We sell build-and-program electronics kits to schools and hobbyists. Our customers have a hand-held radio remote and want something to drive with it that looks and moves like a factory robot. We need a small 3D-printed desktop robot arm with a gripper, delivered assembled. It should pick up a light toy cube, swing round and put it down, and it should survive a pupil pushing a joint by hand. Owners load their own programs over USB.

It has to pair with our 2.4 GHz remote. Its battery has to charge on our USB charger, which takes two-cell lithium packs (7.4 V) with a two-pin plug of 2.5 mm pitch. This is a cheap product, and a low price matters more than precision or long life.

The maker is a small print shop. Its printers have 0.4 mm nozzles and print one colour at a time. There is no budget for moulds, and assembly is by hand with small tools.

| Target or limit | Value |
|---|---|
| Yearly volume | 200 |
| Payload | hollow cube, 30 mm, 8 g |
| Reach with the cube, from the turning axis | at least 200 mm |
| Repeated picking off the table | 100 mm from the turning axis |
| Swing round the base | at least 160° |
| Opening between the gripping faces | at least 60 mm |
| Standing area, without the moving arm | within an A4 sheet, 210 x 297 mm |
| Stability | stands free with the cube held out level; can also be fixed with 4 mm screws |
| Mass with battery | at most 200 g |
| Running time | 1.2 h at 4 W average |
| Surroundings | indoors, 10 to 35 °C |

---

**The shoulder decides what the arm can weigh**

The hard case is the arm held straight out with the cube. Everything beyond the shoulder hangs on one motor, so I choose the motor and the layout together.

A small geared stepper weighs about 30 g and gives about 0.03 N m, which is too heavy and too weak. A 9 g class hobby servo gives 0.10 N m at stall on 5 V and contains its gears, position sensor and driver. I take the version with a slipping clutch, because pupils will push the joints. No lasting torque is published for it, so I allow half of stall, 0.05 N m.

With an upper arm of 114.5 mm and 74.4 mm from elbow to finger pivots, the masses and their distances from the shoulder are:

- upper arm, 10 g at 57 mm
- elbow servo, 10 g at 120 mm
- forearm frame, 12 g at 155 mm
- claw servo, 10 g at 184 mm
- fingers, 7 g at 205 mm
- cube, 8 g at 233 mm

That is 0.068 N m empty and 0.086 N m with the cube. It is under stall but well over the lasting figure, so full stretch is good for moments only.

**Four joints and no wrist**

A wrist would keep the cube level. Its servo, 10 g at about 190 mm, adds 0.019 N m and takes the shoulder to 0.105, past stall. So there are four joints: base, shoulder, elbow and claw. The cube tilts with the forearm.

A linkage could leave the elbow servo down in the turret. That saves only 10 g at 120 mm, or 0.012 N m, and adds links and loose pivots. A larger shoulder servo would give real margin, but it brings a second servo type and horn and a larger turret. For a cheap product I use one type everywhere, driving each joint directly.

The elbow needs 0.028 N m with the forearm level and the cube held, inside its 0.05. The base works only against friction and inertia. At full stretch the inertia is about 0.0015 kg m², so 0.05 N m gives at most 33 rad/s².

**Turning on a servo shaft**

The base servo hangs upside down in the turret. Its horn is sunk in the foot and held by an M2 screw from below. A separate turntable bearing would be stiffer, but it adds parts. Here the servo's output is the only bearing. Its journal is 6.8 mm long, so the 0.086 N m overturning moment becomes a couple of 13 N or more in plain plastic bores. The arm will nod a little, and the bores will wear.

**A fork that goes on without a second bearing screw**

Shoulder and elbow share one joint. The servo lies across the link and drives a horn sunk 1.2 mm into the far rail of the upper arm. The near rail needs a plain pivot. A closed eye would need a separate pin or screw, and a snap-on hook would strain a 3 mm printed rail.

Instead the link carries a printed stub with a 4.8 mm neck, a 7.2 mm head and two flats 4.0 mm apart. The rail ends in a hook with a 4.3 mm mouth. The mouth passes the flats while the arm stands 1.8 mm off its horn. When the arm slides on to the horn, the hook moves on to the round part of the neck and can't come off.

The rails are 3 x 12.5 mm. Where the horn recess leaves 1.8 mm, stall torque gives about 100 / (1.8 x 12.5² / 6) = 2 N/mm², which is little for PLA. A pupil's push can load the rail up to the clutch's slip torque, which isn't known yet and has to be measured.

**One servo for two fingers**

A second claw servo would add 0.018 N m at the shoulder and again pass stall. One moving finger against a fixed one would push the cube sideways. So one finger sits on the servo and drives the other through part gears of module 1, 18 teeth to the full circle, on centres of 18.2 mm. The extra 0.2 mm over the pitch diameter allows for printed teeth.

At 0.05 N m, shared by two pads that touch the cube about 40 mm out, each pad presses with 0.62 N. With a friction of 0.2 the pair holds 0.25 N, and the cube weighs 0.08 N. The servo may run 3° past shut to take up play.

The idler's stub is 5.8 mm in a reamed 6 mm bore, 13.2 mm long. Bearing play and backlash together let this finger move by an estimated 3.8°.

**A foot that balances the arm**

The foot is a ring of 129 mm with four spokes. Three ears have 4.5 mm holes on a radius of 75 mm. The boards stand directly behind the arm's swing, and the battery sits beside them, where both help to balance the arm. The least stable direction is over the line from an ear to the battery tray, about 70 mm from the axis. There the stretched arm tips with about 0.05 N m, and the rest holds with about 0.07. A sudden stop could still lift the foot, which is what the screw holes are for.

**Power and wiring**

Four stalled servos draw 4 x 0.65 = 2.6 A, so the receiver board has a 3 A converter to 5 V and a 3 A fuse. A smaller controller board with radio and USB-C plugs in underneath. One blocked socket stops it going in turned round.

One stalled servo draws too little to blow the 3 A fuse and can get hot enough to burn a finger. Before release each servo needs its own cut-out, to trip before the case is too hot to touch or softens the PLA round it, and no owner's program may override it. This need is missed: the model below has no such cut-out. Whether it senses current or the heat of the case, and at what limit and how soon it trips, has to be worked out with heating trials at 35 °C. The stretched arm with the cube already asks 86% of the shoulder's stall torque, so current alone hardly tells it from a blocked one.

Two 14500 cells hold 7.4 x 0.8 = 5.9 Wh and weigh 40 g as a pack. Two 18650 cells would run longer, but at about 90 g they take the arm past 200 g.

The claw's lead runs back through the forearm, and then with the elbow's between the paired rungs of the upper arm. I estimate that the elbow needs 220 mm of its 250 mm lead at the worst pose. The claw needs 320 mm, so its servo is ordered with 350 mm.

**Six prints**

At 200 a year without moulds, all six structural pieces are printed in PLA, which is stiff and holds its shape at 35 °C. The turret and forearm print top down, so that the seats of the base and claw servos are clean top faces. The upper arm prints on the edges of its rails, so the layers run along them. The pieces that the shoulder lifts have 10% infill, and the foot has 50% for weight. Servo pockets have 0.25 mm a side and horn recesses 0.15 mm.

**Assembly and service**

1. Set each servo to its zero pulse before its horn goes on.
2. Screw both servos into the turret, and the turret to the foot.
3. Hook on the upper arm, slide it on to its horn and screw it.
4. Build the forearm with its servos and fingers, and join it the same way.
5. Fit the boards, thread and plug in the leads, and strap in the battery.

A servo comes out again with a screwdriver, and for the base a hex key. The horn has 20 teeth, so it lands within 9° of its place. The servo is then jogged until the horn drops into its recess, and that pulse is stored.

**Check against the brief**

- Volume, 200 a year: about 4 arms or 23 prints a week, without moulds. Whether the shop has the time isn't shown; the hours for printing and assembly have to be worked out. Price: not costed, and it needs the same hours.
- Payload and reach: 8 g at 233 mm asks 0.086 of the 0.10 N m at stall, so it is good for moments only. To be tested; held there, the servo may overheat. The brief sets no holding time. A lasting hold would need a stronger shoulder servo, at 0.086 against the 0.05 N m allowed.
- Repeated picking at 100 mm: 0.044 N m against the 0.05 allowed. To be tested, since 0.05 is my own allowance.
- Swing: met, 180°.
- Opening: met, about 75 mm after play.
- Standing area: met, 166 x 203 mm, or about 210 mm long with the battery's wires.
- Stability: met at rest, and the holes take 4 mm screws. Quick stops at full stretch are to be tested.
- Mass: about 135 g plus 40 g of battery, 175 g by estimate. To be weighed.
- Running time: 5.9 Wh / 4 W is 1.5 h, so 1.2 h needs 81% of the charge to reach the load. To be tested; there is little margin.
- Surroundings: met for the prints away from the servos, since PLA softens only at about 55 to 60 °C. Servo heat at 35 °C is to be tested, and protection from the heat of a blocked servo is missed.
- Remote, own programs, charger and hand pushes: the radio, USB-C, plug and slipping clutches are there for them. Pairing, loading a program, and the clutches' slip torque and life are to be tested.

There is no brake, so the arm sinks when it is switched off or a cut-out trips. There is no separate stop button, only the slide switch.

design.py (build123d, millimetres) builds the pieces and their assembly, and ends with product, the parts list, where each made piece names the folder of its shop programs. Its other words: bodies: what moves as one, the first standing still; joins: how the copies of a body hold; joints: a tree, each at 0 in the pose drawn; couples: gears, screws, belts and cables; cables: drawn only; order: each copy with the way it comes from, and how far; show: about six seconds of the product at work; beside: lies by the product; prop: only held or worked on; in_place: wound, tied or threaded where it sits; yearly: how many are made in a year; spec: the ratings, loads, sizes and flows of such a product; drives: what moves each axis; tools: tool points with their payload. Part 1 of 2:

FILE: design.py
"""Servo Mini Arm V2: a printed desktop arm with four micro servos and a geared claw."""
import math

from build123d import *


LOW = (Align.CENTER, Align.CENTER, Align.MIN)
HIGH = (Align.CENTER, Align.CENTER, Align.MAX)
FORWARD = (Align.CENTER, Align.MIN, Align.CENTER)
CUT = Mode.SUBTRACT

YAW = -50.3             # the arm's plane from +x
LEAN = 20.5             # upper arm back from upright
DIP = 35                # forearm under level
CLAW_OPEN = 8           # each finger from shut
CLAW_SQUEEZE = 3        # the claw's servo runs so far past shut, to take up the gears' play and press
CLAW_SKEW = 2.5         # the gears' mesh turns both fingers to the near side

# Printed fits
FIT = 0.25              # round a servo's case
RUN = 0.2               # round a pivot
HORN_FIT = 0.15         # round a horn
LEAD_IN = 0.4
PILOT = 1.6             # for 2 mm tapping screws
PILOT_DEPTH = 6.8
CLEAR = 2.4             # for 2 mm screws

# 9 g micro servo: output along z, bottom on z = 0, lead at +x
SERVO_L, SERVO_W = 22.5, 12
SERVO_NOSE = 6          # output axis to the lead's end
SERVO_TAIL = SERVO_L - SERVO_NOSE
SERVO_MID = SERVO_NOSE - SERVO_L / 2
EAR_SPAN, EAR_PITCH, EAR_HOLE = 32.5, 27.8, 2.2
EAR_LOW, EAR_HIGH = 16.4, 18.6
CASE_H, BOSS_H, SERVO_H = 23.4, 27.8, 30.8
CASE_SEAMS = (5.6, 15.6)
CASE_SCREW_IN, CASE_SCREW_D, CASE_SCREW_L = 1.5, 1.2, 18
CASE_SCREW_HEAD, CASE_SCREW_SINK = 2.2, 0.9
LEAD_H = 4.5
SPLINE_D, SPLINE_ROOT, SPLINE_TEETH = 4.7, 4.3, 20
JOURNAL_D, JOURNAL_LOW = 4.8, 21
SPLINE_TAP = 7.6
EARS = [SERVO_MID + s * EAR_PITCH / 2 for s in (1, -1)]
CASE_SCREWS = [(SERVO_MID + a * (SERVO_L / 2 - CASE_SCREW_IN), b * (SERVO_W / 2 - CASE_SCREW_IN)) for a in (1, -1) for b in (1, -1)]

# Single-arm horn: outer face on z = 0, arm along x
HORN_HUB, HORN_H, HORN_T = 7, 4.1, 1.5
HORN_REACH, HORN_ROOT, HORN_TIP = 14.5, 5.4, 3.8
HORN_FACE = SERVO_H + HORN_T
HORN_CUP_D, HORN_CUP = 4.7, 0.5
HORN_HOLES, HORN_HOLE = [HORN_REACH - 2 * k for k in range(5)], 1

# Foot
FOOT_T = 4.5
RING_OUT, RING_IN, HUB_R, SPOKE_W = 64.5, 48, 21.5, 21.5
LUG_AT, LUG_R, LUG_ROOT, LUG_HOLE = 75, 8, 26, 4.5
FOOT_EDGE = 2
DECK_AT, DECK_TURN, DECK_RIM = 80.6, 45, 0.1
POST_PITCH, POST_D, POST_TOP, POST_PILOT = 25.5, 6.8, 19.1, 2
BASE_HORN_TURN = 90     # the horn points to the rear ear
BASE_SERVO_Z = 34.8
POSTS = [(a * POST_PITCH / 2, b * POST_PITCH / 2) for a in (1, -1) for b in (1, -1)]

# Shoulder and elbow share their sizes across the arm; the near side is -y
SHOULDER_Z, UPPER_L = 43.2, 114.5
BAY_Y = -9.6            # bottom of the servo
SEAT_Y = BAY_Y + EAR_LOW
WALL, SIDE, FORK_Y = 2.1, 19.3, 24.5
PIN_D, PIN_HEAD, PIN_HEAD_T, PIN_EDGE = 4.8, 7.2, 2, 0.5
PIN_PLAY, PIN_BORE = 0.3, 2
PIN_END = FORK_Y + PIN_PLAY + PIN_HEAD_T
PIN_FLATS, SHIFT = 4, 1.8       # a hook passes its stub's flats while the arm stands so far off its horn

# Turret
TURRET_FRONT, TURRET_REAR, TURRET_FAR = 11.3, -22.2, 9.3
TURRET_LOW, TURRET_TOP, TURRET_CORNER = 32.5, 49.2, 6.3
TURRET_BLOCK = 0.5      # the ear blocks reach from here to the seat
NOTCH_Z, NOTCH_Y = 41, (-15, -7.5)
WINDOW_Z, WINDOW_Y = 26.6, 3

# Upper arm, along z from the shoulder axis
RAIL_W, RAIL_T, RAIL_EDGE, RAIL_BLEND = 12.5, 3, 0.7, 3
WAIST_Y = 17.8
CRANKS = (26.3, 36.6, 80.1, 89.8)
RAIL_END = 7.2
RUNGS, RUNG_H, RUNG_T, RUNG_EDGE = (25.6, 59, 91.6), 2.6, 2, 0.4
HOOK_MOUTH, HOOK_TURN, HOOK_THROAT, HOOK_LIP = 4.3, 40, 5.4, 2

# Forearm, along x from the elbow axis
FORE_H = 13.2
FORE_REAR, FORE_NOSE, FORE_WAIST, NOSE_CORNER = -12.2, 86, 16, 3
FORE_CRANK = (28.9, 33.9)
WEB_T, WEBS = 1.8, (21.7, 50.9)
FORE_BLOCK = -1
BAR_H = 2               # over and under the lead windows
FORE_BLEND = 0.8
CLAW_X, CLAW_Y, CLAW_SEAT = 74.4, 9.1, -1.8
CLAW_SERVO_Z = CLAW_SEAT - EAR_HIGH

# Fingers, shut, along x from their pivots; the outer side is +y
FINGER_LOW, FINGER_TOP, PAD_LOW = 8.8, 13, 4
FINGER = [(-1.4, 7.4), (20.3, 19), (34, 18.8), (49.3, 2.5), (49.3, -9), (39.5, -9), (39.5, 1), (32.7, 8), (20.3, 8.2), (8.6, -1), (6.5, -4)]
PAD_FLAT, PAD_ROOT = 1.2, 5.5
MODULE, TEETH, THINNING, PRESSURE = 1, 18, 0.04, 20       # with the centres 0.2 wide, 0.23 of backlash
ADDENDUM, DEDENDUM, CROWN = 1.15, 1.25, 0.2       # long teeth, which stay in mesh over the idler's play
FIRST_TOOTH, DRIVEN_TEETH, IDLER_TEETH = 112, 11, 12
FINGER_HORN_TURN = 33
ARM_SCREWS = (HORN_HOLES[0], HORN_HOLES[-1])
ARM_SCREW_D, ARM_SCREW_L, ARM_SCREW_CLEAR = 1.4, 3, 1.7
IDLER_BORE, IDLER_PLAY, IDLER_BOSS, COLLAR_D = 6, 0.2, 9.2, 9
STUB_D, STUB_LOW = IDLER_BORE - IDLER_PLAY, -FORE_H / 2 - IDLER_PLAY
STUB_CLEAR, STUB_CLEAR_L = 2.2, 8
WASHER_D, WASHER_T = 8, 0.5

# Boards, about the middle of the deck
BOARD_W, BOARD_T, BOARD_R, BOARD_HOLE = 32, 1.6, 3.2, 2.7
BOARD_TOP = POST_TOP + BOARD_T
PITCH, POST_PIN, PIN_HOLE, STRIP_H, TAIL = 2.54, 0.64, 1, 2.5, 2.8
SERVO_HEADER_X, SERVO_PIN_H = 4.4, 6
SIDE_SOCKETS = ((12.7, -3), (12.7, 3.9))      # lights and motor, at both sides
ROW_X, ROW_PINS, SOCKET_H, ROW_PIN_H = 3.5 * PITCH, 7, 5, 4
CORE_W, CORE_L, CORE_T, CORE_WAIST, CORE_TAB = 20.8, 29, 1.2, 18.4, 14.4
CORE_NOTCH = 0.8        # castellations
CORE_TOP = POST_TOP - SOCKET_H - STRIP_H
PLUG_W, PLUG_T, PLUG_H = 8, 2.5, 14.5
CONTACT_W, CONTACT_L, CONTACT_LOW = 1.6, 11.5, 1
CONTACT_GRIP = 0.04     # contacts are this much tighter than their pins
XH_AT, XH_PITCH = (-2, 6.8), 2.5      # battery inlet behind the plugs
XH_W, XH_H, XH_BODY, XH_BACK = 7.4, 6.1, 7, 2.2
XH_PLUG = (5.8, 7.6, 4.2)

# Battery of two 14500 cells side by side, strapped into a tray behind the turret
PACK_W, PACK_L, PACK_H, PACK_AT = 29, 53, 14.5, (-14, 91)
PACK_LEAD_H = 10
TRAY_FLOOR, TRAY_WALL, TRAY_H = 2.7, 1.8, 9.9
TRAY_W, TRAY_L = (size + 2 * (FIT + TRAY_WALL) for size in (PACK_W, PACK_L))
STRAP_W, STRAP_T, STRAP_GROOVE = 10, 1, 1.3

# Work
CUBE, CUBE_AT, CUBE_TURN = 30, (103.8, -47.1), 5.5
WIRE = 1.2


def block(x, y, z, mode=Mode.ADD):
    """A box between two values on each axis."""
    with Locations((sum(x) / 2, sum(y) / 2, sum(z) / 2)):
        Box(abs(x[1] - x[0]), abs(y[1] - y[0]), abs(z[1] - z[0]), mode=mode)


def across(y, z=0):
    """The plane square to y, with x along x and its normal along +y."""
    return Plane((0, y, z), x_dir=(1, 0, 0), z_dir=(0, 1, 0))


def polar(r, angle):
    return r * math.cos(math.radians(angle)), r * math.sin(math.radians(angle))


def outline(points, blend=0.0):
    with BuildSketch(mode=Mode.PRIVATE) as s:
        with BuildLine():
            Polyline(*points, close=True)
        make_face()
        if blend:
            fillet(s.vertices(), blend)
    return s.sketch


def horn_outline(grow=0.0):
    with BuildSketch(mode=Mode.PRIVATE) as s:
        Circle(HORN_HUB / 2 + grow)
        root, tip = HORN_ROOT / 2 + grow, HORN_TIP / 2 + grow
        Polygon((0, -root), (HORN_REACH, -tip), (HORN_REACH, tip), (0, root), align=None)
        with Locations((HORN_REACH, 0)):
            Circle(tip)
    return s.sketch


def horn_recess(mouth, depth):
    """The room for a horn, so deep under that plane, with its lead-in."""
    with BuildPart(mode=Mode.PRIVATE) as room:
        extrude(mouth * horn_outline(HORN_FIT), -depth)
        loft([mouth * horn_outline(HORN_FIT + LEAD_IN), mouth.offset(-LEAD_IN) * horn_outline(HORN_FIT)], ruled=True)
    return room.part


def lead_in(mouth, length, width):
    """Chamfers the mouth of a square pocket, which lies under that plane."""
    with BuildSketch(mouth, mode=Mode.PRIVATE) as rim:
        Rectangle(length + 2 * LEAD_IN, width + 2 * LEAD_IN)
    extrude(rim.sketch, -LEAD_IN, taper=45, mode=CUT)


def spline_outline():
    # Micro servo spline: 4.7 across, 20 teeth
    return outline([polar((SPLINE_ROOT if k % 2 else SPLINE_D) / 2, 180 * k / SPLINE_TEETH) for k in range(2 * SPLINE_TEETH)])


def gear_outline(first, count):
    """The root circle and so many involute teeth with round tips, the first at that angle."""
    pitch = MODULE * TEETH / 2
    base, root, tip = pitch * math.cos(math.radians(PRESSURE)), pitch - DEDENDUM * MODULE, pitch + ADDENDUM * MODULE - CROWN
    roll = lambda r: math.degrees(math.tan(math.acos(base / r)) - math.acos(base / r))
    half = lambda r: math.degrees((math.pi * MODULE / 2 - THINNING) / 2 / pitch) + roll(pitch) - roll(r)
    with BuildSketch(mode=Mode.PRIVATE) as tooth:
        with BuildLine():
            for s in (1, -1):
                Line(polar(root - 0.3, s * half(base)), polar(base, s * half(base)))
                ThreePointArc(*(polar(r, s * half(r)) for r in (base, pitch, tip)))
            ThreePointArc(polar(tip, half(tip)), (tip + CROWN, 0), polar(tip, -half(tip)))
            Line(polar(root - 0.3, half(base)), polar(root - 0.3, -half(base)))
        make_face()
    with BuildSketch(mode=Mode.PRIVATE) as s:
        Circle(root)
        with PolarLocations(0, count, first, count * 360 / TEETH):
            add(tooth.sketch)
    return s.sketch


def pin_grid(columns, rows):
    return [((i - (columns - 1) / 2) * PITCH, (j - (rows - 1) / 2) * PITCH) for j in range(rows) for i in range(columns)]


# Printed pieces

def make_foot():
    deck = Rot(0, 0, DECK_TURN) * Pos(0, DECK_AT)
    with BuildPart() as foot:
        # Ring with three holed ears; the fourth carries the battery's tray
        with BuildSketch() as ring:
            Circle(RING_OUT)
            root = math.sqrt(RING_OUT ** 2 - (LUG_ROOT / 2) ** 2)
            reach = math.hypot(LUG_AT - root, LUG_ROOT / 2)
            flank = polar(LUG_R, math.degrees(math.atan2(LUG_ROOT / 2, root - LUG_AT) - math.acos(LUG_R / reach)))
            with PolarLocations(0, 4):
                Polygon((root, -LUG_ROOT / 2), (LUG_AT + flank[0], -flank[1]), (LUG_AT + flank[0], flank[1]), (root, LUG_ROOT / 2), align=None)
            with PolarLocations(LUG_AT, 4):
                Circle(LUG_R)
        extrude(amount=FOOT_T)
        fillet(foot.edges().group_by(Axis.Z)[-1], FOOT_EDGE)
        with Locations((0, 0, FOOT_T)), PolarLocations(LUG_AT, 3, 180, 270):
            CounterSinkHole(LUG_HOLE / 2, LUG_HOLE / 2 + 1, counter_sink_angle=90)
        # Windows between hub, spokes and ring
        with BuildSketch():
            Circle(RING_IN)
            Circle(HUB_R, mode=CUT)
            Rectangle(2 * RING_OUT, SPOKE_W, mode=CUT)
            Rectangle(SPOKE_W, 2 * RING_OUT, mode=CUT)
        extrude(amount=FOOT_T, mode=CUT)
        # Deck and posts for the receiver board
        with BuildSketch():
            with Locations(deck * Pos(0, -POST_D)):
                RectangleRounded(POST_PITCH + POST_D + 2 * DECK_RIM, POST_PITCH + 3 * POST_D + 2 * DECK_RIM, POST_D / 2 + DECK_RIM)
            Circle(RING_IN + 2 * FOOT_EDGE, mode=CUT)
        extrude(amount=FOOT_T)
        with Locations(deck), Locations(*POSTS):
            Cylinder(POST_D / 2, POST_TOP, align=LOW)
        with Locations(deck * Pos(0, 0, POST_TOP)), Locations(*POSTS):
            CounterSinkHole(POST_PILOT / 2, POST_PILOT / 2 + LEAD_IN, PILOT_DEPTH + 1, 90)
        # Battery tray, with a groove underneath for the strap
        with BuildSketch(), Locations(PACK_AT):
            RectangleRounded(TRAY_W, TRAY_L, TRAY_WALL)
        extrude(amount=TRAY_H)
        with Locations((*PACK_AT, TRAY_FLOOR)):
            Box(PACK_W + 2 * FIT, PACK_L + 2 * FIT, TRAY_H, align=LOW, mode=CUT)
        lead_in(Plane((*PACK_AT, TRAY_H)), PACK_W + 2 * FIT, PACK_L + 2 * FIT)
        with Locations(PACK_AT):
            Box(TRAY_W, STRAP_W + 2 * FIT, STRAP_GROOVE, align=LOW, mode=CUT)
        # Horn recess, and its screw from below
        add(horn_recess(Plane.XY.offset(FOOT_T).rotated((0, 0, BASE_HORN_TURN)), FOOT_T + HORN_FACE - BASE_SERVO_Z), mode=CUT)
        with Locations(Rot(180, 0, 0)):
            CounterSinkHole(CLEAR / 2, 2.4, FOOT_T, 90)     # ISO 10642 M2
    return foot.part


def pivot_stub(mouth):
    """Headed stub on the near wall. The hook, whose mouth points that way, passes its flats; once the arm is on its horn, it stands on the round neck and can't come off."""
    end, half = SHIFT - FORK_Y - RUN, PIN_FLATS / 2
    flat = outline([(-SIDE, half), (end, half), (end - LEAD_IN, PIN_D / 2), (-SIDE, PIN_D / 2)])
    with BuildPart(mode=Mode.PRIVATE) as stub:
        with Locations(across(-PIN_END)):
            Cylinder(PIN_HEAD / 2, PIN_HEAD_T, align=LOW)
            fillet(stub.edges().group_by(Axis.Y)[0], PIN_EDGE)
            Cylinder(PIN_D / 2, PIN_END - SIDE, align=LOW)
            Cylinder(PIN_BORE / 2, PIN_END - SIDE, align=LOW, mode=CUT)
        for side in (0, 180):
            extrude(Rot(0, mouth + side, 0) * (Plane.YZ * flat), PIN_D / 2, both=True, mode=CUT)
    return stub.part


def make_turret():
    seat, half = BASE_SERVO_Z - EAR_LOW, SERVO_W / 2
    front, rear = SERVO_NOSE + FIT, -SERVO_TAIL - FIT
    floor = SHOULDER_Z - half - FIT
    with BuildPart() as turret:
        # Cup for the shoulder servo, open to the far side
        with BuildSketch(Plane.XY.offset(TURRET_LOW)) as cup:
            with Locations((TURRET_REAR, -SIDE)):
                Rectangle(TURRET_FRONT - TURRET_REAR, SIDE + SEAT_Y, align=(Align.MIN, Align.MIN))
            chamfer(cup.vertices().group_by(Axis.Y)[0], TURRET_CORNER)
        extrude(amount=TURRET_TOP - TURRET_LOW)
        with BuildSketch(Plane.XY.offset(floor)) as room:
            with Locations((TURRET_REAR + 1.5 * WALL, WALL - SIDE)):
                Rectangle(TURRET_FRONT - TURRET_REAR - 2.5 * WALL, SIDE - WALL + TURRET_BLOCK, align=(Align.MIN, Align.MIN))
            chamfer(room.vertices().group_by(Axis.Y)[0], TURRET_CORNER - WALL / 2)
        extrude(amount=TURRET_TOP, mode=CUT)
        # It has no floor between the servo and the near wall
        extrude(split(room.sketch, across(BAY_Y - FIT), Keep.BOTTOM, mode=Mode.PRIVATE), TURRET_LOW - floor, dir=(0, 0, 1), mode=CUT)
        # Saddle for the base servo, open to the near side
        block((TURRET_REAR, TURRET_FRONT), (-half, TURRET_FAR), (seat, floor))
        block((rear, front), (-half - FIT, half + FIT), (seat, BASE_SERVO_Z + FIT), CUT)
        block((rear, front), (BAY_Y - FIT, SEAT_Y), (floor, TURRET_TOP), CUT)
        lead_in(Plane((SERVO_MID, -half, (seat + TURRET_LOW) / 2 - LEAD_IN), x_dir=(1, 0, 0), z_dir=(0, -1, 0)), front - rear, TURRET_LOW - seat)
        lead_in(Plane((SERVO_MID, (BAY_Y + SEAT_Y) / 2, TURRET_TOP)), front - rear, SEAT_Y - BAY_Y)
        # Ways for the two leads
        block((0, TURRET_FRONT), (-half - FIT, WINDOW_Y), (WINDOW_Z, TURRET_LOW), CUT)
        notch = outline([(NOTCH_Y[0], TURRET_TOP), (NOTCH_Y[1], NOTCH_Z), (TURRET_BLOCK, NOTCH_Z), (TURRET_BLOCK, TURRET_TOP)])
        extrude(Plane.YZ.offset(front) * notch, TURRET_FRONT, dir=(1, 0, 0), mode=CUT)
        # Pilots for the ear screws
        with Locations(Plane((0, 0, seat), x_dir=(1, 0, 0), z_dir=(0, 0, -1))), Locations(*[(x, 0) for x in EARS]):
            CounterSinkHole(PILOT / 2, PILOT / 2 + LEAD_IN, PILOT_DEPTH, 90)
        with Locations(across(SEAT_Y, SHOULDER_Z)), Locations(*[(x, 0) for x in EARS]):
            CounterSinkHole(PILOT / 2, PILOT / 2 + LEAD_IN, PILOT_DEPTH, 90)
        with Locations((0, 0, SHOULDER_Z)):
            add(pivot_stub(HOOK_TURN - LEAN))
    return turret.part


def hook_gap():
    """The eye of a hook, and its mouth along x between rounded lips."""
    half = HOOK_MOUTH / 2
    side = [(0, half), (HOOK_THROAT, half), (HOOK_THROAT + RAIL_T, half + RAIL_T)]
    with BuildSketch(mode=Mode.PRIVATE) as gap:
        Polygon(*[(x, -y) for x, y in side], *side[::-1], align=None)
        fillet(gap.vertices().group_by(Axis.X)[1], HOOK_LIP)
        Circle(PIN_D / 2 + RUN)
    return gap.sketch


def make_upper_arm():
    stations = [(FORK_Y, -RAIL_END), (FORK_Y, CRANKS[0]), (WAIST_Y, CRANKS[1]), (WAIST_Y, CRANKS[2]), (FORK_Y, CRANKS[3]), (FORK_Y, UPPER_L + RAIL_END)]
    inner = [(y - RAIL_T, z) for y, z in stations]
    with BuildPart() as arm:
        # Two cranked rails with round ends
        with BuildSketch(Plane.YZ) as rail:
            add(outline(stations + inner[::-1]))
            fillet(rail.vertices().filter_by_position(Axis.Y, 0, UPPER_L), RAIL_BLEND)
        extrude(amount=RAIL_W / 2, both=True)
        with BuildSketch(Plane.XZ):
            with Locations((0, UPPER_L / 2)):
                SlotOverall(UPPER_L + 2 * RAIL_END, RAIL_W, rotation=90)
        extrude(amount=FORK_Y, both=True, mode=Mode.INTERSECT)
        fillet([e for e in arm.edges() if abs((e % 0.5).Z) > 0.1 or e.geom_type == GeomType.CIRCLE], RAIL_EDGE)
        mirror(about=Plane.XZ)
        # Three pairs of rungs; the leads run between front and rear
        for z, y in zip(RUNGS, (FORK_Y, WAIST_Y, FORK_Y)):
            with BuildSketch(across(0, z)), Locations(*[(s * (RAIL_W - RUNG_T) / 2, 0) for s in (1, -1)]):
                RectangleRounded(RUNG_T, RUNG_H, RUNG_EDGE)
            extrude(amount=y - RAIL_T / 2, both=True)
        for z, way in ((0, 1), (UPPER_L, -1)):
            # Near rail: an open hook round the stub
            extrude(across(-FORK_Y, z) * Rot(0, 0, way * HOOK_TURN) * hook_gap(), RAIL_T, dir=(0, 1, 0), mode=CUT)
            # Far rail: horn recess and screw hole
            mouth = Plane((0, FORK_Y - RAIL_T, z), x_dir=(0, 0, way), z_dir=(0, -1, 0))
            add(horn_recess(mouth, BAY_Y + HORN_FACE - FORK_Y + RAIL_T), mode=CUT)
            with Locations(across(FORK_Y, z)):
                Cylinder(CLEAR / 2, RAIL_T, align=HIGH, mode=CUT)
    return arm.part


def make_forearm():
    top, depth = FORE_H / 2, (-FORE_H / 2, FORE_H / 2)
    inner, waist = SIDE - WALL, FORE_WAIST - WALL
    rear, front = CLAW_X - SERVO_TAIL - FIT, CLAW_X + SERVO_NOSE + FIT
    pocket = CLAW_Y - SERVO_W / 2 - FIT
    rib = pocket - WALL
    crank = lambda s, a, b: [(FORE_CRANK[0], s * a), (FORE_CRANK[1], s * b)]
    with BuildPart() as arm:
        # Frame
        plan = outline([(FORE_REAR, -SIDE), *crank(-1, SIDE, FORE_WAIST), (FORE_NOSE - NOSE_CORNER, -FORE_WAIST), (FORE_NOSE, NOSE_CORNER - FORE_WAIST),
                        (FORE_NOSE, FORE_WAIST), *crank(1, SIDE, FORE_WAIST)[::-1], (WEBS[0], SIDE), (WEBS[0], SEAT_Y), (FORE_REAR, SEAT_Y)])
        extrude(plan, top, both=True)
        # Elbow servo's bay, with a block under each ear
        block((FORE_REAR + WALL, WEBS[0]), (-inner, FORE_BLOCK), depth, CUT)
        block((-SERVO_NOSE - FIT, SERVO_TAIL + FIT), (FORE_BLOCK, SEAT_Y), depth, CUT)
        lead_in(Plane((-SERVO_MID, (BAY_Y + SEAT_Y) / 2, top)), SERVO_L + 2 * FIT, SEAT_Y - BAY_Y)
        # Open bays ahead of it
        middle = outline([(WEBS[0] + WEB_T, -inner), *crank(-1, inner, waist), (WEBS[1], -waist), (WEBS[1], waist), *crank(1, inner, waist)[::-1], (WEBS[0] + WEB_T, inner)], FORE_BLEND)
        extrude(middle, top, both=True, mode=CUT)
        nose = outline([(WEBS[1] + WEB_T, -waist), (FORE_NOSE - NOSE_CORNER - 1, -waist), (FORE_NOSE - WALL, NOSE_CORNER - FORE_WAIST + 1), (FORE_NOSE - WALL, rib), (WEBS[1] + WEB_T, rib)], FORE_BLEND)
        extrude(nose, top, both=True, mode=CUT)
        # Windows for the claw's lead
        for x, y in zip(WEBS, ((-inner, FORE_BLOCK), (-waist, rib))):
            block((x - FORE_BLEND, x + WEB_T + FORE_BLEND), y, (BAR_H - top, top - BAR_H), CUT)
        # Claw servo's pocket, open to the far side, and the seats of its ears
        block((rear, front), (pocket, FORE_WAIST), depth, CUT)
        block((WEBS[1] + WEB_T, FORE_NOSE), (pocket, FORE_WAIST), (-top, CLAW_SEAT), CUT)
        lead_in(Plane((CLAW_X + SERVO_MID, (pocket + FORE_WAIST) / 2 + LEAD_IN, CLAW_SEAT), x_dir=(1, 0, 0), z_dir=(0, 0, -1)), front - rear, FORE_WAIST - pocket)
        # The idler finger's bearing, as long as the frame is deep, tied to the near wall and the rib
        block((CLAW_X - IDLER_BOSS / 2, CLAW_X + IDLER_BOSS / 2), (-waist, -CLAW_Y), depth)
        block((CLAW_X - WEB_T / 2, CLAW_X + WEB_T / 2), (-CLAW_Y, rib), depth)
        with Locations((CLAW_X, -CLAW_Y)):
            Cylinder(IDLER_BOSS / 2, FORE_H)
        with Locations((CLAW_X, -CLAW_Y, top)):
            CounterSinkHole(IDLER_BORE / 2, IDLER_BORE / 2 + LEAD_IN, FORE_H, 90)
        # Pilots for the ear screws
        with Locations(Plane((CLAW_X, CLAW_Y, CLAW_SEAT), x_dir=(1, 0, 0), z_dir=(0, 0, -1))), Locations(*[(x, 0) for x in EARS]):
            CounterSinkHole(PILOT / 2, PILOT / 2 + LEAD_IN, PILOT_DEPTH, 90)
        with Locations(across(SEAT_Y)), Locations(*[(-x, 0) for x in EARS]):
            CounterSinkHole(PILOT / 2, PILOT / 2 + LEAD_IN, PILOT_DEPTH, 90)
        add(pivot_stub(-HOOK_TURN - LEAN - DIP))
    return arm.part


def finger_blank(first_tooth, teeth):
    """Part gear, hooked arm and deep pad."""
    face, back, tip = FINGER[4][1], FINGER[5][0], FINGER[4][0]
    with BuildPart(mode=Mode.PRIVATE) as finger:
        with BuildSketch(Plane.XY.offset(FINGER_LOW)) as plan:
            add(outline(FINGER))
            fillet(plan.vertices().filter_by_position(Axis.X, MODULE * TEETH, 2 * tip), 0.8)
            add(gear_outline(first_tooth, teeth))
        extrude(amount=FINGER_TOP - FINGER_LOW)
        pad = outline([(face, FINGER_LOW), (face, PAD_LOW), (face + PAD_FLAT, PAD_LOW), (face + PAD_ROOT, FINGER_LOW)])
        wedge = extrude(Plane.YZ.offset(back) * pad, tip - back, dir=(1, 0, 0), mode=Mode.PRIVATE)
        add(wedge & extrude(plan.sketch, -FINGER_LOW, mode=Mode.PRIVATE))
    return finger.part


def make_driven_finger():
    with BuildPart() as finger:
        add(finger_blank(FIRST_TOOTH, DRIVEN_TEETH))
        # The horn lies in the top and its hub goes through
        add(horn_recess(Plane.XY.offset(FINGER_TOP).rotated((0, 0, FINGER_HORN_TURN)), FINGER_TOP - CLAW_SERVO_Z - SERVO_H), mode=CUT)
        Cylinder(HORN_HUB / 2 + HORN_FIT, FINGER_TOP, align=LOW, mode=CUT)
        # Two screws from below draw the finger up against the horn's arm
        with Locations(*[polar(r, FINGER_HORN_TURN) for r in ARM_SCREWS]):
            Cylinder(ARM_SCREW_CLEAR / 2, FINGER_TOP, align=LOW, mode=CUT)
    return finger.part


def make_idler_finger():
    with BuildPart() as finger:
        add(mirror(finger_blank(FIRST_TOOTH + 180 / TEETH - 2 * CLAW_SKEW, IDLER_TEETH), Plane.XZ, mode=Mode.PRIVATE))
        # Thrust collar and axle stub
        with Locations((0, 0, FINGER_LOW)):
            Cylinder(COLLAR_D / 2, FINGER_LOW - FORE_H / 2, align=HIGH)
            Cylinder(STUB_D / 2, FINGER_LOW - STUB_LOW, align=HIGH)
        chamfer(finger.edges().group_by(Axis.Z)[0], LEAD_IN)
        with Locations((0, 0, FINGER_TOP)):
            Cylinder(PILOT / 2, FINGER_TOP - STUB_LOW, align=HIGH, mode=CUT)
        # The screw bites only at the stub's root, and so presses its layers together
        with Locations((0, 0, STUB_LOW)):
            Cylinder(STUB_CLEAR / 2, STUB_CLEAR_L, align=LOW, mode=CUT)
    return finger.part


def make_cube():
    with BuildPart() as cube:
        Box(CUBE, CUBE, CUBE, align=LOW)
        chamfer(cube.edges(), LEAD_IN)
    return cube.part


# Circuit boards, bare

SERVO_HEADERS = [(s * SERVO_HEADER_X, 0) for s in (-1, 1)]
ROWS = [(s * ROW_X, 0) for s in (-1, 1)]
XH_PINS = [(s * XH_PITCH / 2, 0) for s in (-1, 1)]
CORE_OUTLINE = [(CORE_TAB / 2, -CORE_L / 2), (CORE_TAB / 2, -CORE_WAIST / 2), (CORE_W / 2, -CORE_WAIST / 2), (CORE_W / 2, CORE_WAIST / 2), (CORE_TAB / 2 + 1, CORE_WAIST / 2), (CORE_TAB / 2 + 1, CORE_L / 2)]
CORE_R = 0.8
# Both rows have one pin-out. The left row's rear pin, the supply's place, is left out and its socket is plugged, so the controller goes in one way only
KEY_AT = (-ROW_X, (ROW_PINS - 1) / 2 * PITCH)
CORE_PINS = [(x, y) for x, _ in ROWS for _, y in pin_grid(1, ROW_PINS) if (x, y) != KEY_AT]


def make_receiver_board():
    with BuildPart() as board:
        with BuildSketch():
            RectangleRounded(BOARD_W, BOARD_W, BOARD_R)
            with Locations(*POSTS):
                Circle(BOARD_HOLE / 2, mode=CUT)
            for places, pins in ((SERVO_HEADERS, pin_grid(3, 2)), (ROWS, pin_grid(1, ROW_PINS)), ([XH_AT], XH_PINS)):
                with Locations(*places), Locations(*pins):
                    Circle(PIN_HOLE / 2, mode=CUT)
        extrude(amount=BOARD_T)
    return board.part


def make_controller_board():
    with BuildPart() as board:
        with BuildSketch() as plan:
            Polygon(*CORE_OUTLINE, *[(-x, y) for x, y in CORE_OUTLINE[::-1]], align=None)
            fillet(plan.vertices(), CORE_R)
            with Locations(*ROWS), Locations(*pin_grid(1, ROW_PINS)):
                Circle(PIN_HOLE / 2, mode=CUT)
            # A castellation in the edge beside each pin
            with Locations((CORE_W / 2, 0), (-CORE_W / 2, 0)), Locations(*pin_grid(1, ROW_PINS)):
                Circle(CORE_NOTCH / 2, mode=CUT)
        extrude(amount=CORE_T)
    return board.part


# Bought pieces

def make_servo_case():
    with BuildPart() as case:
        with BuildSketch():
            with Locations((SERVO_MID, 0)):
                RectangleRounded(SERVO_L, SERVO_W, 0.8)
        extrude(amount=CASE_H)
        # Seams between bottom cover, middle and top case
        for z in CASE_SEAMS:
            with BuildSketch(Plane.XY.offset(z)):
                with Locations((SERVO_MID, 0)):
                    Rectangle(EAR_SPAN, 2 * SERVO_W)
                    RectangleRounded(SERVO_L - 0.4, SERVO_W - 0.4, 0.6, mode=CUT)
            extrude(amount=0.2, mode=CUT)
        # Slotted ears
        with BuildSketch(Plane.XY.offset(EAR_LOW)):
            with Locations((SERVO_MID, 0)):
                RectangleRounded(EAR_SPAN, SERVO_W, 0.8)
            with Locations(*[(x, 0) for x in EARS]):
                Circle(EAR_HOLE / 2, mode=CUT)
            with Locations(*[(SERVO_MID + s * EAR_SPAN / 2, 0) for s in (1, -1)]):
                Rectangle(EAR_SPAN - EAR_PITCH, 1.1, mode=CUT)
        extrude(amount=EAR_HIGH - EAR_LOW)
        # Gear housing over the output and the last pinion
        with BuildSketch(Plane.XY.offset(CASE_H)):
            Circle(SERVO_W / 2 - 0.1)
            with Locations((-SERVO_NOSE, 0)):
                Circle(2.7)
        extrude(amount=BOSS_H - CASE_H)
        chamfer(case.edges().group_by(Axis.Z)[-1], 0.3)
        with Locations((0, 0, JOURNAL_LOW)):
            Cylinder(JOURNAL_D / 2 + 0.02, BOSS_H, align=LOW, mode=CUT)
        with Locations(*CASE_SCREWS):
            Cylinder(CASE_SCREW_HEAD / 2 + 0.1, CASE_SCREW_SINK, align=LOW, mode=CUT)
            Cylinder(CASE_SCREW_D / 2, CASE_SCREW_L + 2, align=LOW, mode=CUT)
    return case.part


def make_servo_output():
    with BuildPart() as output:
        with Locations((0, 0, JOURNAL_LOW)):
            Cylinder(JOURNAL_D / 2, BOSS_H - JOURNAL_LOW, align=LOW)
        extrude(Plane.XY.offset(BOSS_H) * spline_outline(), SERVO_H - BOSS_H)
        with Locations((0, 0, SERVO_H)):
            Cylinder(1, SPLINE_TAP, align=HIGH, mode=CUT)
    return output.part


def make_horn():
    with BuildPart() as horn:
        extrude(horn_outline(), -HORN_T)
        Cylinder(HORN_HUB / 2, HORN_H, align=HIGH)
        chamfer(horn.edges().group_by(Axis.Z)[0], 0.3)
        extrude(Plane.XY.offset(-HORN_T) * spline_outline(), -HORN_H, mode=CUT)
        Cylinder(1.1, HORN_T, align=HIGH, mode=CUT)
        Cylinder(HORN_CUP_D / 2, HORN_CUP, align=HIGH, mode=CUT)
        with Locations(*[(r, 0) for r in HORN_HOLES]):
            Cylinder(HORN_HOLE / 2, HORN_T, align=HIGH, mode=CUT)
    return horn.part


def screw(d, length, head, height, point=0.0, sunk=False):
    """Cross-recessed pan head on z = 0, or a socket countersunk head under it."""
    with BuildPart(mode=Mode.PRIVATE) as part:
        Cylinder(d / 2, length - point, align=HIGH)
        if point:
            with Locations((0, 0, -length)):
                Cone(0.1 * d, d / 2, point, align=LOW)
        if sunk:
            Cone(d / 2, head / 2, height, align=HIGH)
            with BuildSketch():
                RegularPolygon(0.33 * d, 6, major_radius=False)
            extrude(amount=-0.7 * height, mode=CUT)
        else:
            Cylinder(head / 2, height, align=LOW)
            fillet(part.edges().group_by(Axis.Z)[-1], 0.55 * height)
            with BuildSketch(Plane.XY.offset(height)):
                Rectangle(0.55 * head, 0.13 * head)
                Rectangle(0.13 * head, 0.55 * head)
            extrude(amount=-0.6 * height, mode=CUT)
    return part.part


def make_tapping_screw():
    return screw(2, 8, 3.8, 1.66, 1.6)


def make_horn_arm_screw():
    return screw(ARM_SCREW_D, ARM_SCREW_L, 2.6, 0.9)


def make_idler_screw():
    return screw(2, 16, 3.8, 1.66, 1.6)


def make_board_screw():
    return screw(2.5, 8, 4.75, 2.07, 2)


def make_horn_screw():
    return screw(2, 8, 4, 1.6)


def make_foot_screw():
    return screw(2, 8, 4.48, 1.24, sunk=True)


def make_case_screw():
    return screw(CASE_SCREW_D, CASE_SCREW_L, CASE_SCREW_HEAD, CASE_SCREW_SINK)


def make_idler_washer():
    with BuildPart() as washer:
        Cylinder(WASHER_D / 2, WASHER_T, align=LOW)
        Cylinder(1.1, WASHER_T, align=LOW, mode=CUT)
    return washer.part


def strip(columns, rows):
    """Body of a 2.54 pin header, standing on z = 0."""
    with BuildPart(mode=Mode.PRIVATE) as part:
        Box(columns * PITCH, rows * PITCH, STRIP_H, align=LOW)
        with Locations(*pin_grid(columns, rows)):
            Box(POST_PIN, POST_PIN, STRIP_H, align=LOW, mode=CUT)
    return part.part


def post(height):
    """Its 0.64 square pin, standing so high over the body."""
    with BuildPart(mode=Mode.PRIVATE) as part:
        with Locations((0, 0, -TAIL)):
            Box(POST_PIN, POST_PIN, TAIL + STRIP_H + height, align=LOW)
        chamfer(part.edges().group_by(Axis.Z)[0] + part.edges().group_by(Axis.Z)[-1], 0.15)
    return part.part


def make_servo_header():
    return strip(3, 2)


def make_servo_header_pin():
    return post(SERVO_PIN_H)


def make_controller_header():
    return strip(1, ROW_PINS)


def make_controller_header_pin():
    return post(ROW_PIN_H)


def make_controller_socket():
    with BuildPart() as socket:
        Box(PITCH, ROW_PINS * PITCH, SOCKET_H, align=LOW)
        with Locations(*pin_grid(1, ROW_PINS)):
            Box(POST_PIN, POST_PIN, TAIL, align=HIGH)
        with Locations((0, 0, SOCKET_H)), Locations(*pin_grid(1, ROW_PINS)):
            Box(POST_PIN - CONTACT_GRIP, POST_PIN - CONTACT_GRIP, ROW_PIN_H + 0.4, align=HIGH, mode=CUT)
    return socket.part


def make_socket_key():
    with BuildPart() as key:
        Box(POST_PIN, POST_PIN, ROW_PIN_H + 0.4, align=LOW)
        chamfer(key.edges().group_by(Axis.Z)[-1], 0.15)
    return key.part


def make_servo_plug():
    # JR servo plug: three contacts at 2.54
    with BuildPart() as plug:
        Box(PLUG_W, PLUG_T, PLUG_H, align=LOW)
        chamfer(plug.edges().filter_by(Axis.Z).group_by(Axis.Y)[-1], 0.5)
        with Locations(*pin_grid(3, 1)):
            Box(PIN_HOLE, PIN_HOLE, CONTACT_LOW, align=LOW, mode=CUT)
        with Locations((0, 0, CONTACT_LOW)), Locations(*pin_grid(3, 1)):
            Box(CONTACT_W, CONTACT_W, PLUG_H, align=LOW, mode=CUT)
        with Locations((0, -PLUG_T / 2, 5.5)), Locations(*pin_grid(3, 1)):
            Box(1.4, 1, 2.6, mode=CUT)
    return plug.part


def make_plug_contact():
    """Springs round the pin below, crimped on the wire above."""
    with BuildPart() as contact:
        Box(CONTACT_W, CONTACT_W, CONTACT_L, align=LOW)
        Box(POST_PIN - CONTACT_GRIP, POST_PIN - CONTACT_GRIP, SERVO_PIN_H, align=LOW, mode=CUT)
        with Locations((0, 0, CONTACT_L)):
            Cylinder(WIRE / 2, 2, align=HIGH, mode=CUT)
    return contact.part


def make_battery_socket():
    # JST XH side-entry socket, two posts at 2.5; its mouth faces +y
    with BuildPart() as socket:
        block((-XH_W / 2, XH_W / 2), (XH_BACK, XH_BACK + XH_BODY), (0, XH_H))
        with Locations((0, XH_BACK + 1.5, XH_H / 2)):
            Box(XH_PLUG[0] + 0.1, XH_BODY, XH_PLUG[2] + 0.1, align=FORWARD, mode=CUT)
        for s in (1, -1):
            block((s * XH_W / 2, s * (XH_W / 2 - 0.8)), (-XH_BACK, XH_BACK), (0, XH_H / 2))
        for x, _ in XH_PINS:
            with Locations((x, 0, XH_H / 2)):
                Box(POST_PIN, POST_PIN, XH_H / 2 + TAIL, align=HIGH)
            with Locations((x, -POST_PIN / 2, XH_H / 2)):
                Box(POST_PIN, XH_BODY + POST_PIN, POST_PIN, align=FORWARD)
    return socket.part


def make_battery_plug():
    with BuildPart() as plug:
        Box(*XH_PLUG, align=FORWARD)
        with Locations(*XH_PINS):
            Box(POST_PIN - CONTACT_GRIP, 4, POST_PIN - CONTACT_GRIP, align=FORWARD, mode=CUT)
        with Locations((0, XH_PLUG[1], 0)), Locations(*XH_PINS):
            Box(1.8, 6, 1.8, mode=CUT)
    return plug.part


def make_battery():
    with BuildPart() as pack:
        with BuildSketch(across(0, PACK_H / 2)):
            SlotOverall(PACK_W, PACK_H)
        extrude(amount=PACK_L / 2, both=True)
        ends = pack.edges().group_by(Axis.Y)
        fillet(ends[0] + ends[-1], 1)
    return pack.part


def make_battery_strap():
    """Drawn tight under the tray, up its walls and over the pack."""
    cell, rim = ((PACK_W - PACK_H) / 2, TRAY_FLOOR + PACK_H / 2), (TRAY_W / 2, TRAY_H)
    leave = polar(PACK_H / 2, math.degrees(math.atan2(rim[1] - cell[1], rim[0] - cell[0]) + math.acos(PACK_H / 2 / math.dist(cell, rim))))
    side = [(rim[0], STRAP_GROOVE), rim, (cell[0] + leave[0], cell[1] + leave[1])]
    with BuildPart() as strap:
        with BuildSketch(Plane.XZ) as loop:
            Polygon(*side, *[(-x, z) for x, z in side[::-1]], align=None)
            with Locations((0, cell[1])):
                SlotOverall(PACK_W, PACK_H)
            inside = loop.sketch_local
            offset(amount=STRAP_T)
            add(inside, mode=CUT)
        extrude(amount=STRAP_W / 2, both=True)
    return strap.part

# Frames of the links
FLIP, TO_FAR = Rot(180, 0, 0), Rot(-90, 0, 0)
TURRET = Rot(0, 0, YAW)
UPPER = TURRET * Pos(0, 0, SHOULDER_Z) * Rot(0, -LEAN, 0)
FORE = UPPER * Pos(0, 0, UPPER_L) * Rot(0, LEAN + DIP, 0)
DRIVEN = FORE * Pos(CLAW_X, CLAW_Y) * Rot(0, 0, CLAW_OPEN - CLAW_SKEW)
IDLER = FORE * Pos(CLAW_X, -CLAW_Y) * Rot(0, 0, -CLAW_OPEN - CLAW_SKEW)
DECK = Rot(0, 0, DECK_TURN) * Pos(0, DECK_AT)
PACK = Pos(*PACK_AT, TRAY_FLOOR)

# Base, shoulder, elbow and claw servo: case, and output as its horn is turned
CASES = [TURRET * Pos(0, 0, BASE_SERVO_Z) * FLIP,
         TURRET * Pos(0, BAY_Y, SHOULDER_Z) * TO_FAR,
         FORE * Pos(0, BAY_Y) * TO_FAR * Rot(0, 0, 180),
         FORE * Pos(CLAW_X, CLAW_Y, CLAW_SERVO_Z)]
OUTPUTS = [Pos(0, 0, BASE_SERVO_Z) * Rot(0, 0, BASE_HORN_TURN) * FLIP,
           UPPER * Pos(0, BAY_Y) * TO_FAR * Rot(0, 0, -90),
           UPPER * Pos(0, BAY_Y, UPPER_L) * TO_FAR * Rot(0, 0, 90),
           DRIVEN * Pos(0, 0, CLAW_SERVO_Z) * Rot(0, 0, FINGER_HORN_TURN)]
EAR_SCREWS = [case * Pos(x, 0, EAR_HIGH) for case in CASES[:3] for x in EARS] + [CASES[3] * Pos(x, 0, EAR_LOW) * FLIP for x in EARS]
PLUGS = [DECK * Pos(x, s * PITCH / 2, BOARD_TOP + STRIP_H) for x, _ in SERVO_HEADERS for s in (-1, 1)]
CONTACTS = [plug * Pos(x, 0) for plug in PLUGS for x, _ in pin_grid(3, 1)]
XH_SOCKET = DECK * Pos(*XH_AT, BOARD_TOP)
XH_SEAT = XH_SOCKET * Pos(0, XH_BACK + 1.5, XH_H / 2)

if __name__ == "__main__":
    case, output, horn = make_servo_case(), make_servo_output(), make_horn()
    tapping, horn_screw, board_screw, case_screw = make_tapping_screw(), make_horn_screw(), make_board_screw(), make_case_screw()
    servo_header, plug, socket, row = make_servo_header(), make_servo_plug(), make_controller_socket(), make_controller_header()
    servo_pin, row_pin, contact, horn_arm_screw = make_servo_header_pin(), make_controller_header_pin(), make_plug_contact(), make_horn_arm_screw()
    assembly = Compound(children=[
        Pos() * make_foot(),  # Foot-1
        TURRET * make_turret(),  # Turret-1
        UPPER * make_upper_arm(),  # Upper arm-1
        FORE * make_forearm(),  # Forearm-1
        DRIVEN * make_driven_finger(),  # Driven finger-1
        IDLER * make_idler_finger(),  # Idler finger-1
        *[at * case for at in CASES[:3]],  # Servo case
        CASES[3] * case,  # Long-lead servo case-1
        *[at * output for at in OUTPUTS[:3]],  # Servo output
        OUTPUTS[3] * output,  # Long-lead servo output-1
        *[at * Pos(x, y, CASE_SCREW_SINK) * FLIP * case_screw for at in CASES[:3] for x, y in CASE_SCREWS],  # Servo case screw
        *[CASES[3] * Pos(x, y, CASE_SCREW_SINK) * FLIP * case_screw for x, y in CASE_SCREWS],  # Long-lead servo case screw
        *[at * Pos(0, 0, HORN_FACE) * horn for at in OUTPUTS],  # Horn
        *[at * tapping for at in EAR_SCREWS],  # Ear screw
        Pos(0, 0, 0.16) * FLIP * make_foot_screw(),  # Foot screw-1
        *[at * Pos(0, 0, FORK_Y - BAY_Y) * horn_screw for at in OUTPUTS[1:3]],  # Horn screw
        OUTPUTS[3] * Pos(0, 0, HORN_FACE - HORN_CUP) * horn_screw,  # Horn screw-3
        *[OUTPUTS[3] * Pos(r, 0, FINGER_LOW - CLAW_SERVO_Z) * FLIP * horn_arm_screw for r in ARM_SCREWS],  # Horn arm screw
        IDLER * Pos(0, 0, STUB_LOW) * FLIP * make_idler_washer(),  # Idler washer-1
        IDLER * Pos(0, 0, STUB_LOW - WASHER_T) * FLIP * make_idler_screw(),  # Idler screw-1
        DECK * Pos(0, 0, POST_TOP) * make_receiver_board(),  # Receiver board-1
        DECK * Pos(0, 0, CORE_TOP) * Rot(0, 180, 0) * make_controller_board(),  # Controller board-1
        *[DECK * Pos(x, y, BOARD_TOP) * board_screw for x, y in POSTS],  # Board screw
        *[DECK * Pos(x, y, BOARD_TOP) * servo_header for x, y in SERVO_HEADERS],  # Servo header
        *[at * Pos(0, 0, -STRIP_H) * servo_pin for at in CONTACTS],  # Servo header pin
        *[DECK * Pos(x, y, POST_TOP) * FLIP * socket for x, y in ROWS],  # Controller socket
        DECK * Pos(*KEY_AT, POST_TOP - SOCKET_H) * make_socket_key(),  # Socket key-1
        *[DECK * Pos(x, y, CORE_TOP) * row for x, y in ROWS],  # Controller header
        *[DECK * Pos(x, y, CORE_TOP) * row_pin for x, y in CORE_PINS],  # Controller header pin
        *[at * plug for at in PLUGS],  # Servo plug
        *[at * Pos(0, 0, CONTACT_LOW) * contact for at in CONTACTS],  # Plug contact
        XH_SOCKET * make_battery_socket(),  # Battery socket-1
        XH_SEAT * make_battery_plug(),  # Battery plug-1
        PACK * make_battery(),  # Battery-1
        Pos(*PACK_AT) * make_battery_strap(),  # Battery strap-1
        Pos(*CUBE_AT) * Rot(0, 0, CUBE_TURN) * make_cube(),  # Cube-1
    ])


def point(frame, *xyz):
    return [round(v, 3) for v in (frame * Pos(*xyz)).position]


def way(frame, *xyz):
    return [round(v, 5) for v in ((frame * Pos(*xyz)).position - frame.position).normalized()]


def copies(name, *numbers):
    return [f"{name}-{n}" for n in numbers]


def unit(name, part, count, n):
    """Copy n of a bought unit, with its so many small parts."""
    return [f"{name}-{n}", *copies(part, *range(count * (n - 1) + 1, count * n + 1))]


def servo(n, kind="Servo"):
    """The fixed half of servo n."""
    return unit(f"{kind} case", f"{kind} case screw", len(CASE_SCREWS), n)


def servo_pieces(kind, lead_length):
    """Case, output and case screws of a servo that is bought with a lead so long."""
    name = f"{SERVO}, {lead_length} mm lead"
    return {f"{kind} case": {"bought": name, "finish": "#242226 plastic", "material": "ABS", "grams": 9,
                             "threads": [{"male": False, "d": CASE_SCREW_D, "pitch": 0.25, "from": [x, y, CASE_SCREW_SINK], "to": [x, y, CASE_SCREW_L + 2]} for x, y in CASE_SCREWS]},
            f"{kind} output": {"bought": name, "finish": WHITE, "material": "acetal (POM)", "grams": 0.4,
                               "threads": [{"male": False, "d": 2, "pitch": 0.4, "from": [0, 0, SERVO_H], "to": [0, 0, SERVO_H - SPLINE_TAP]}]},
            f"{kind} case screw": {"bought": name, "finish": "zinc steel", "material": "steel", "grams": 0.15,
                                   "threads": [{"male": True, "d": CASE_SCREW_D, "pitch": 0.25, "from": [0, 0, 0], "to": [0, 0, -CASE_SCREW_L]}]}}


def put(names, frame, *xyz, travel=20):
    return {"put": names if isinstance(names, list) else [names], "from": way(frame, *xyz), "travel": travel}


def printed(folder, finish):
    return {"folder": folder, "material": "PLA", "finish": finish}


WORLD = Location()
WHITE, BLACK = "#f0f0ee plastic", "#1d1c1e plastic"
SERVO = "9 g micro servo 180 deg with clutch and potentiometer, 4.8 to 6 V, 0.10 N m stall, 0.65 A"
HEADER, ROW, PLUG = "pin header 2 x 3, 2.54 pitch, 3 A", "pin header 1 x 7, 2.54 pitch, 4 mm posts, 3 A", "JR servo plug, 3 contacts, 3 A"
HOOK = polar(1, HOOK_TURN)
FRAMES = {"foot": DECK, "turret": TURRET, "upper arm": UPPER, "forearm": FORE}
X, Y, BACK, NEAR, DOWN = (1, 0, 0), (0, 1, 0), (-1, 0, 0), (0, -1, 0), (0, 0, -1)


def lead(plug, *stops):
    """A flat servo lead, brown, red and orange, through stops (body, place, heading, way across) into its plug."""
    wires = []
    for k, colour in zip((-1, 0, 1), ("#5a3224", "#c0281e", "#e8901a")):
        through = [[body, point(FRAMES[body], *(Vector(at) + Vector(side).normalized() * k * WIRE)), way(FRAMES[body], *heading)] for body, at, heading, side in stops]
        through += [["foot", point(PLUGS[plug], k * PITCH, 0, z), list(DOWN)] for z in (PLUG_H, CONTACT_LOW + CONTACT_L - 1.5)]
        wires.append({"d": WIRE, "finish": f"{colour} plastic", "through": through})
    return wires


# The leads are drawn at their whole length; what is spare hangs in loops behind the turret
# With the joints at their worst the elbow's lead needs 220 of its 250 mm, and the claw's 320 of its 350.
LEAD_Y = BAY_Y + LEAD_H
BASE_LEAD = lead(2, ("turret", (SERVO_NOSE, 0, BASE_SERVO_Z - LEAD_H), X, NEAR),
                 ("turret", (17.5, 2, 35), (0.3, 0.5, 1), (-0.3, -1, 0.5)),
                 ("turret", (17.5, 13, 48), (-0.3, 0.4, 1), (0, -1, 0.4)),
                 ("turret", (5, 17, 58), (-1, 0, 0.35), NEAR),
                 ("turret", (-15, 20, 56), (-0.7, 0.7, -0.3), (-0.7, -0.7, 0)),
                 ("turret", (-19, 40, 49), (-0.3, 1, 0), (-1, -0.3, 0)),
                 ("turret", (-29, 52, 53), (-1, 0, 0.2), NEAR),
                 ("turret", (-39, 40, 44), (0.1, -0.5, -1), (1, -0.3, 0.3)),
                 ("foot", (39, -50, 18), (-0.1, 0, -1), (1, 0.4, -0.1)),
                 ("foot", (36, -40, 7.5), (-0.4, 1, 0), (1, 0.4, 0)),
                 ("foot", (31, -29.5, 21), (-0.3, 0.2, 1), (1, 0.3, 0.2)),
                 ("foot", (18, -20, 42), (-1, 0.8, 0.3), (0.8, 1, 0)),
                 ("foot", (SERVO_HEADER_X, -7, 44.5), (0, 1, -0.35), X))
SHOULDER_LEAD = lead(0, ("turret", (SERVO_NOSE, LEAD_Y, SHOULDER_Z + 0.8), X, DOWN),
                     ("turret", (14.3, 3, 43.3), (0.1, 1, 0), DOWN),
                     ("turret", (13.3, 11.5, 47), (-0.3, 0.5, 0.8), (0, 0.8, -0.5)),
                     ("turret", (4, 12, 54), (-1, 0, 0.25), Y),
                     ("turret", (-13, 12.5, 52.5), (-1, 0.05, -0.3), Y),
                     ("turret", (-22, 13.5, 39), (-0.15, 0, -1), Y),
                     ("foot", (18.5, -54, 18), (0, 0.3, -1), X),
                     ("foot", (18, -44, 8.5), (-0.1, 1, 0), X),
                     ("foot", (17.5, -35, 23), (-0.1, 0, 1), X),
                     ("foot", (15.5, -44, 37), (-0.2, -1, 0), X),
                     ("foot", (13, -53, 24), (-0.15, 0, -1), X),
                     ("foot", (12.5, -43, 10.5), (-0.1, 1, 0.1), X),
                     ("foot", (9, -32, 30), (-0.2, 0.3, 1), X),
                     ("foot", (4, -22, 46), (-0.6, 1, 0), X),
                     ("foot", (-SERVO_HEADER_X, -7, 44.5), (0, 1, -0.45), X))
ELBOW_LEAD = lead(1, ("forearm", (-SERVO_NOSE, LEAD_Y, 0), (-1, -1, 0), DOWN),
                  ("forearm", (-7.9, -10, -0.5), (0, -1, -0.25), (-0.4, 0.2, -1)),
                  ("forearm", (-5.8, -14.4, -7.5), (0.35, -0.05, -1), (-1, 0.4, -0.4)),
                  ("upper arm", (-10.5, -13, 102), (0.4, 0.1, -1), Y),
                  ("upper arm", (0.5, -13, RUNGS[2]), (0.3, 0, -1), Y),
                  ("upper arm", (0, -8.4, RUNGS[1]), (0, 0.4, -1), Y),
                  ("upper arm", (0, 9, RUNGS[0]), (-0.1, 0.1, -1), Y),
                  ("upper arm", (-9, 5, 17), (-1, -0.4, 0.1), (-0.4, 1, 0)),
                  ("turret", (-27, 2, 42), (-0.15, 0, -1), Y),
                  ("foot", (3, -44, 26), (-0.3, 1, 0), X),
                  ("foot", (-1, -29, 41), (-0.1, 0.3, 1), X),
                  ("foot", (-2, -18, 61), (-0.2, 1, 0), X),
                  ("foot", (-SERVO_HEADER_X, -5, 51), (0, 0.7, -1), X))
CLAW_LEAD = lead(3, ("forearm", (CLAW_X + SERVO_NOSE, CLAW_Y, CLAW_SERVO_Z + LEAD_H), (1, -0.3, -0.35), NEAR),
                 ("forearm", (83.6, 7, -20.2), (0, -0.3, -1), NEAR),
                 ("forearm", (77.6, 4.3, -25.6), (-1, -0.3, -0.05), NEAR),
                 ("forearm", (63, -3, -16), (-0.6, -0.4, 0.7), NEAR),
                 ("forearm", (WEBS[1], -7, -1), (-1, -0.1, 0.15), NEAR),
                 ("forearm", (WEBS[0], -12.8, 0), BACK, NEAR),
                 # A bight under the elbow servo pays out as the elbow straightens
                 ("forearm", (9, -13, -4), (-0.6, 0, -0.8), (-0.3, -1, 0.2)),
                 ("forearm", (1, -1.5, -9.5), (-0.1, 1, -0.2), (-1, -0.1, 0)),
                 ("forearm", (8, 6.5, -12), (1, 0, -0.25), (0, 0.8, 0.6)),
                 ("upper arm", (-1, -2, RUNGS[2]), (0.2, -0.65, -1), (0, 1, -0.6)),
                 ("upper arm", (0, 7, RUNGS[1]), (0, 0.35, -1), Y),
                 ("upper arm", (0, 13.7, RUNGS[0]), (-0.15, 0, -1), Y),
                 ("upper arm", (-9, 13.5, 19), (-1, 0, 0.1), Y),
                 ("turret", (-29, 19, 45), (-0.2, 0.2, -1), Y),
                 ("foot", (24.5, -43, 21), (-0.1, 1, 0), X),
                 ("foot", (21, -33, 42), (-0.3, 0.2, 1), X),
                 ("foot", (10, -21, 54), (-0.4, 1, 0), X),
                 ("foot", (SERVO_HEADER_X, -7, 49.5), (0, 1, -0.55), X))
BATTERY_LEADS = [{"d": 1.4, "finish": finish, "through": [
    ["foot", point(PACK, -s - PACK_W / 4, PACK_L / 2, PACK_LEAD_H), list(Y)],
    ["foot", point(PACK, -23, PACK_L / 2 + 6 - s, 1), [-1, -0.4, -0.4]],
    ["foot", point(DECK, 12, 37 - s, 4), way(DECK, -1, -0.2, 0.3)],
    ["foot", point(XH_SEAT, -s * XH_PITCH / 2, XH_PLUG[1] + 9, -5), way(DECK, 0, -1, 1)],
    ["foot", point(XH_SEAT, -s * XH_PITCH / 2, XH_PLUG[1] - 2.5, 0), way(DECK, 0, -1, 0)]]} for s, finish in ((-1, "#c0281e plastic"), (1, "black plastic"))]

product = {
    "name": "Servo Mini Arm V2, 3D-printed desktop robot arm with gripper",
    "yearly": 200,
    "pieces": {
        "Foot": printed("foot", WHITE),
        "Turret": printed("turret", BLACK),
        "Upper arm": printed("upper_arm", WHITE),
        "Forearm": printed("forearm", BLACK),
        "Driven finger": printed("driven_finger", WHITE),
        "Idler finger": printed("idler_finger", WHITE),
        "Cube": {"bought": "hollow toy cube 30", "finish": "#b01c0c plastic", "material": "PLA", "grams": 8, "prop": True},
        "Receiver board": {"folder": "receiver_board", "material": "FR4", "finish": "black plastic"},
        "Controller board": {"folder": "controller_board", "material": "FR4", "finish": "black plastic"},
        # The claw's servo is the same type, ordered with a longer lead
        **servo_pieces("Servo", 250),
        **servo_pieces("Long-lead servo", 350),
        "Horn": {"bought": "single-arm servo horn for a 4.7 spline, 20 teeth", "finish": "#e4e4e0 plastic", "material": "PA6", "grams": 0.2},
        "Ear screw": {"bought": "TAPPING 2x8"},
        "Horn arm screw": {"bought": "pan-head thread-forming screw for plastics, blunt, 1.4 x 3", "finish": "zinc steel", "material": "steel", "grams": 0.06,
                           "threads": [{"male": True, "d": ARM_SCREW_D, "pitch": -0.45, "from": [0, 0, 0], "to": [0, 0, -ARM_SCREW_L]}]},
        "Idler screw": {"bought": "TAPPING 2x16"},
        "Board screw": {"bought": "TAPPING 2.5x8"},
        "Horn screw": {"bought": "ISO7045 M2x8"},
        "Foot screw": {"bought": "ISO10642 M2x8"},
        "Idler washer": {"bought": "large plain washer 2.2 x 8 x 0.5", "finish": "zinc steel", "material": "steel", "grams": 0.18},
        "Servo header": {"bought": HEADER, "finish": "black plastic", "material": "PBT-GF30", "grams": 0.14},
        "Servo header pin": {"bought": HEADER, "finish": "brass", "material": "brass C260", "grams": 0.04},
        "Controller header": {"bought": ROW, "finish": "black plastic", "material": "PBT-GF30", "grams": 0.16},
        "Controller header pin": {"bought": ROW, "finish": "brass", "material": "brass C260", "grams": 0.03},
        "Controller socket": {"bought": "low socket strip 1 x 7, 2.54 pitch, 3 A", "finish": "black plastic", "material": "PBT-GF30", "grams": 0.4},
        "Socket key": {"bought": "polarising key for 2.54 socket strips", "finish": WHITE, "material": "PA6", "grams": 0.01},
        "Servo plug": {"bought": PLUG, "finish": "#161618 plastic", "material": "PA6", "grams": 0.2},
        "Plug contact": {"bought": PLUG, "finish": "brass", "material": "phosphor bronze", "grams": 0.08},
        "Battery socket": {"bought": "JST S2B-XH-A socket, 3 A", "finish": "#e6e0d2 plastic", "material": "PA6", "grams": 0.3},
        "Battery plug": {"bought": "JST XHP-2 plug, 3 A", "finish": "#e6e0d2 plastic", "material": "PA6", "grams": 0.2},
        # Balancing and the thermistor's cut-out are inside the pack, so two wires leave it; it is charged by its plug, on the kit's USB charger
        "Battery": {"bought": "lithium-ion battery pack, two 14500 cells in series, 7.4 V 0.8 Ah, 3 A, with its own protection and balancing board and thermistor",
                    "finish": "#2b2b30 plastic", "material": "PVC", "grams": 40},
        "Battery strap": {"bought": "hook-and-loop strap 10 x 150", "finish": "black fabric", "material": "fabric", "grams": 0.6},
    },
    "bodies": {
        "foot": ["Foot-1"],
        "turret": ["Turret-1", *servo(1), *servo(2), *copies("Ear screw", 1, 2, 3, 4)],
        "upper arm": ["Upper arm-1", *copies("Servo output", 2, 3), *copies("Horn", 2, 3), *copies("Horn screw", 1, 2)],
        "forearm": ["Forearm-1", *servo(3), *servo(1, "Long-lead servo"), *copies("Ear screw", 5, 6, 7, 8)],
        "driven finger": ["Driven finger-1", "Long-lead servo output-1", "Horn-4", "Horn screw-3", *copies("Horn arm screw", 1, 2)],
        "idler finger": ["Idler finger-1", "Idler washer-1", "Idler screw-1"],
    },
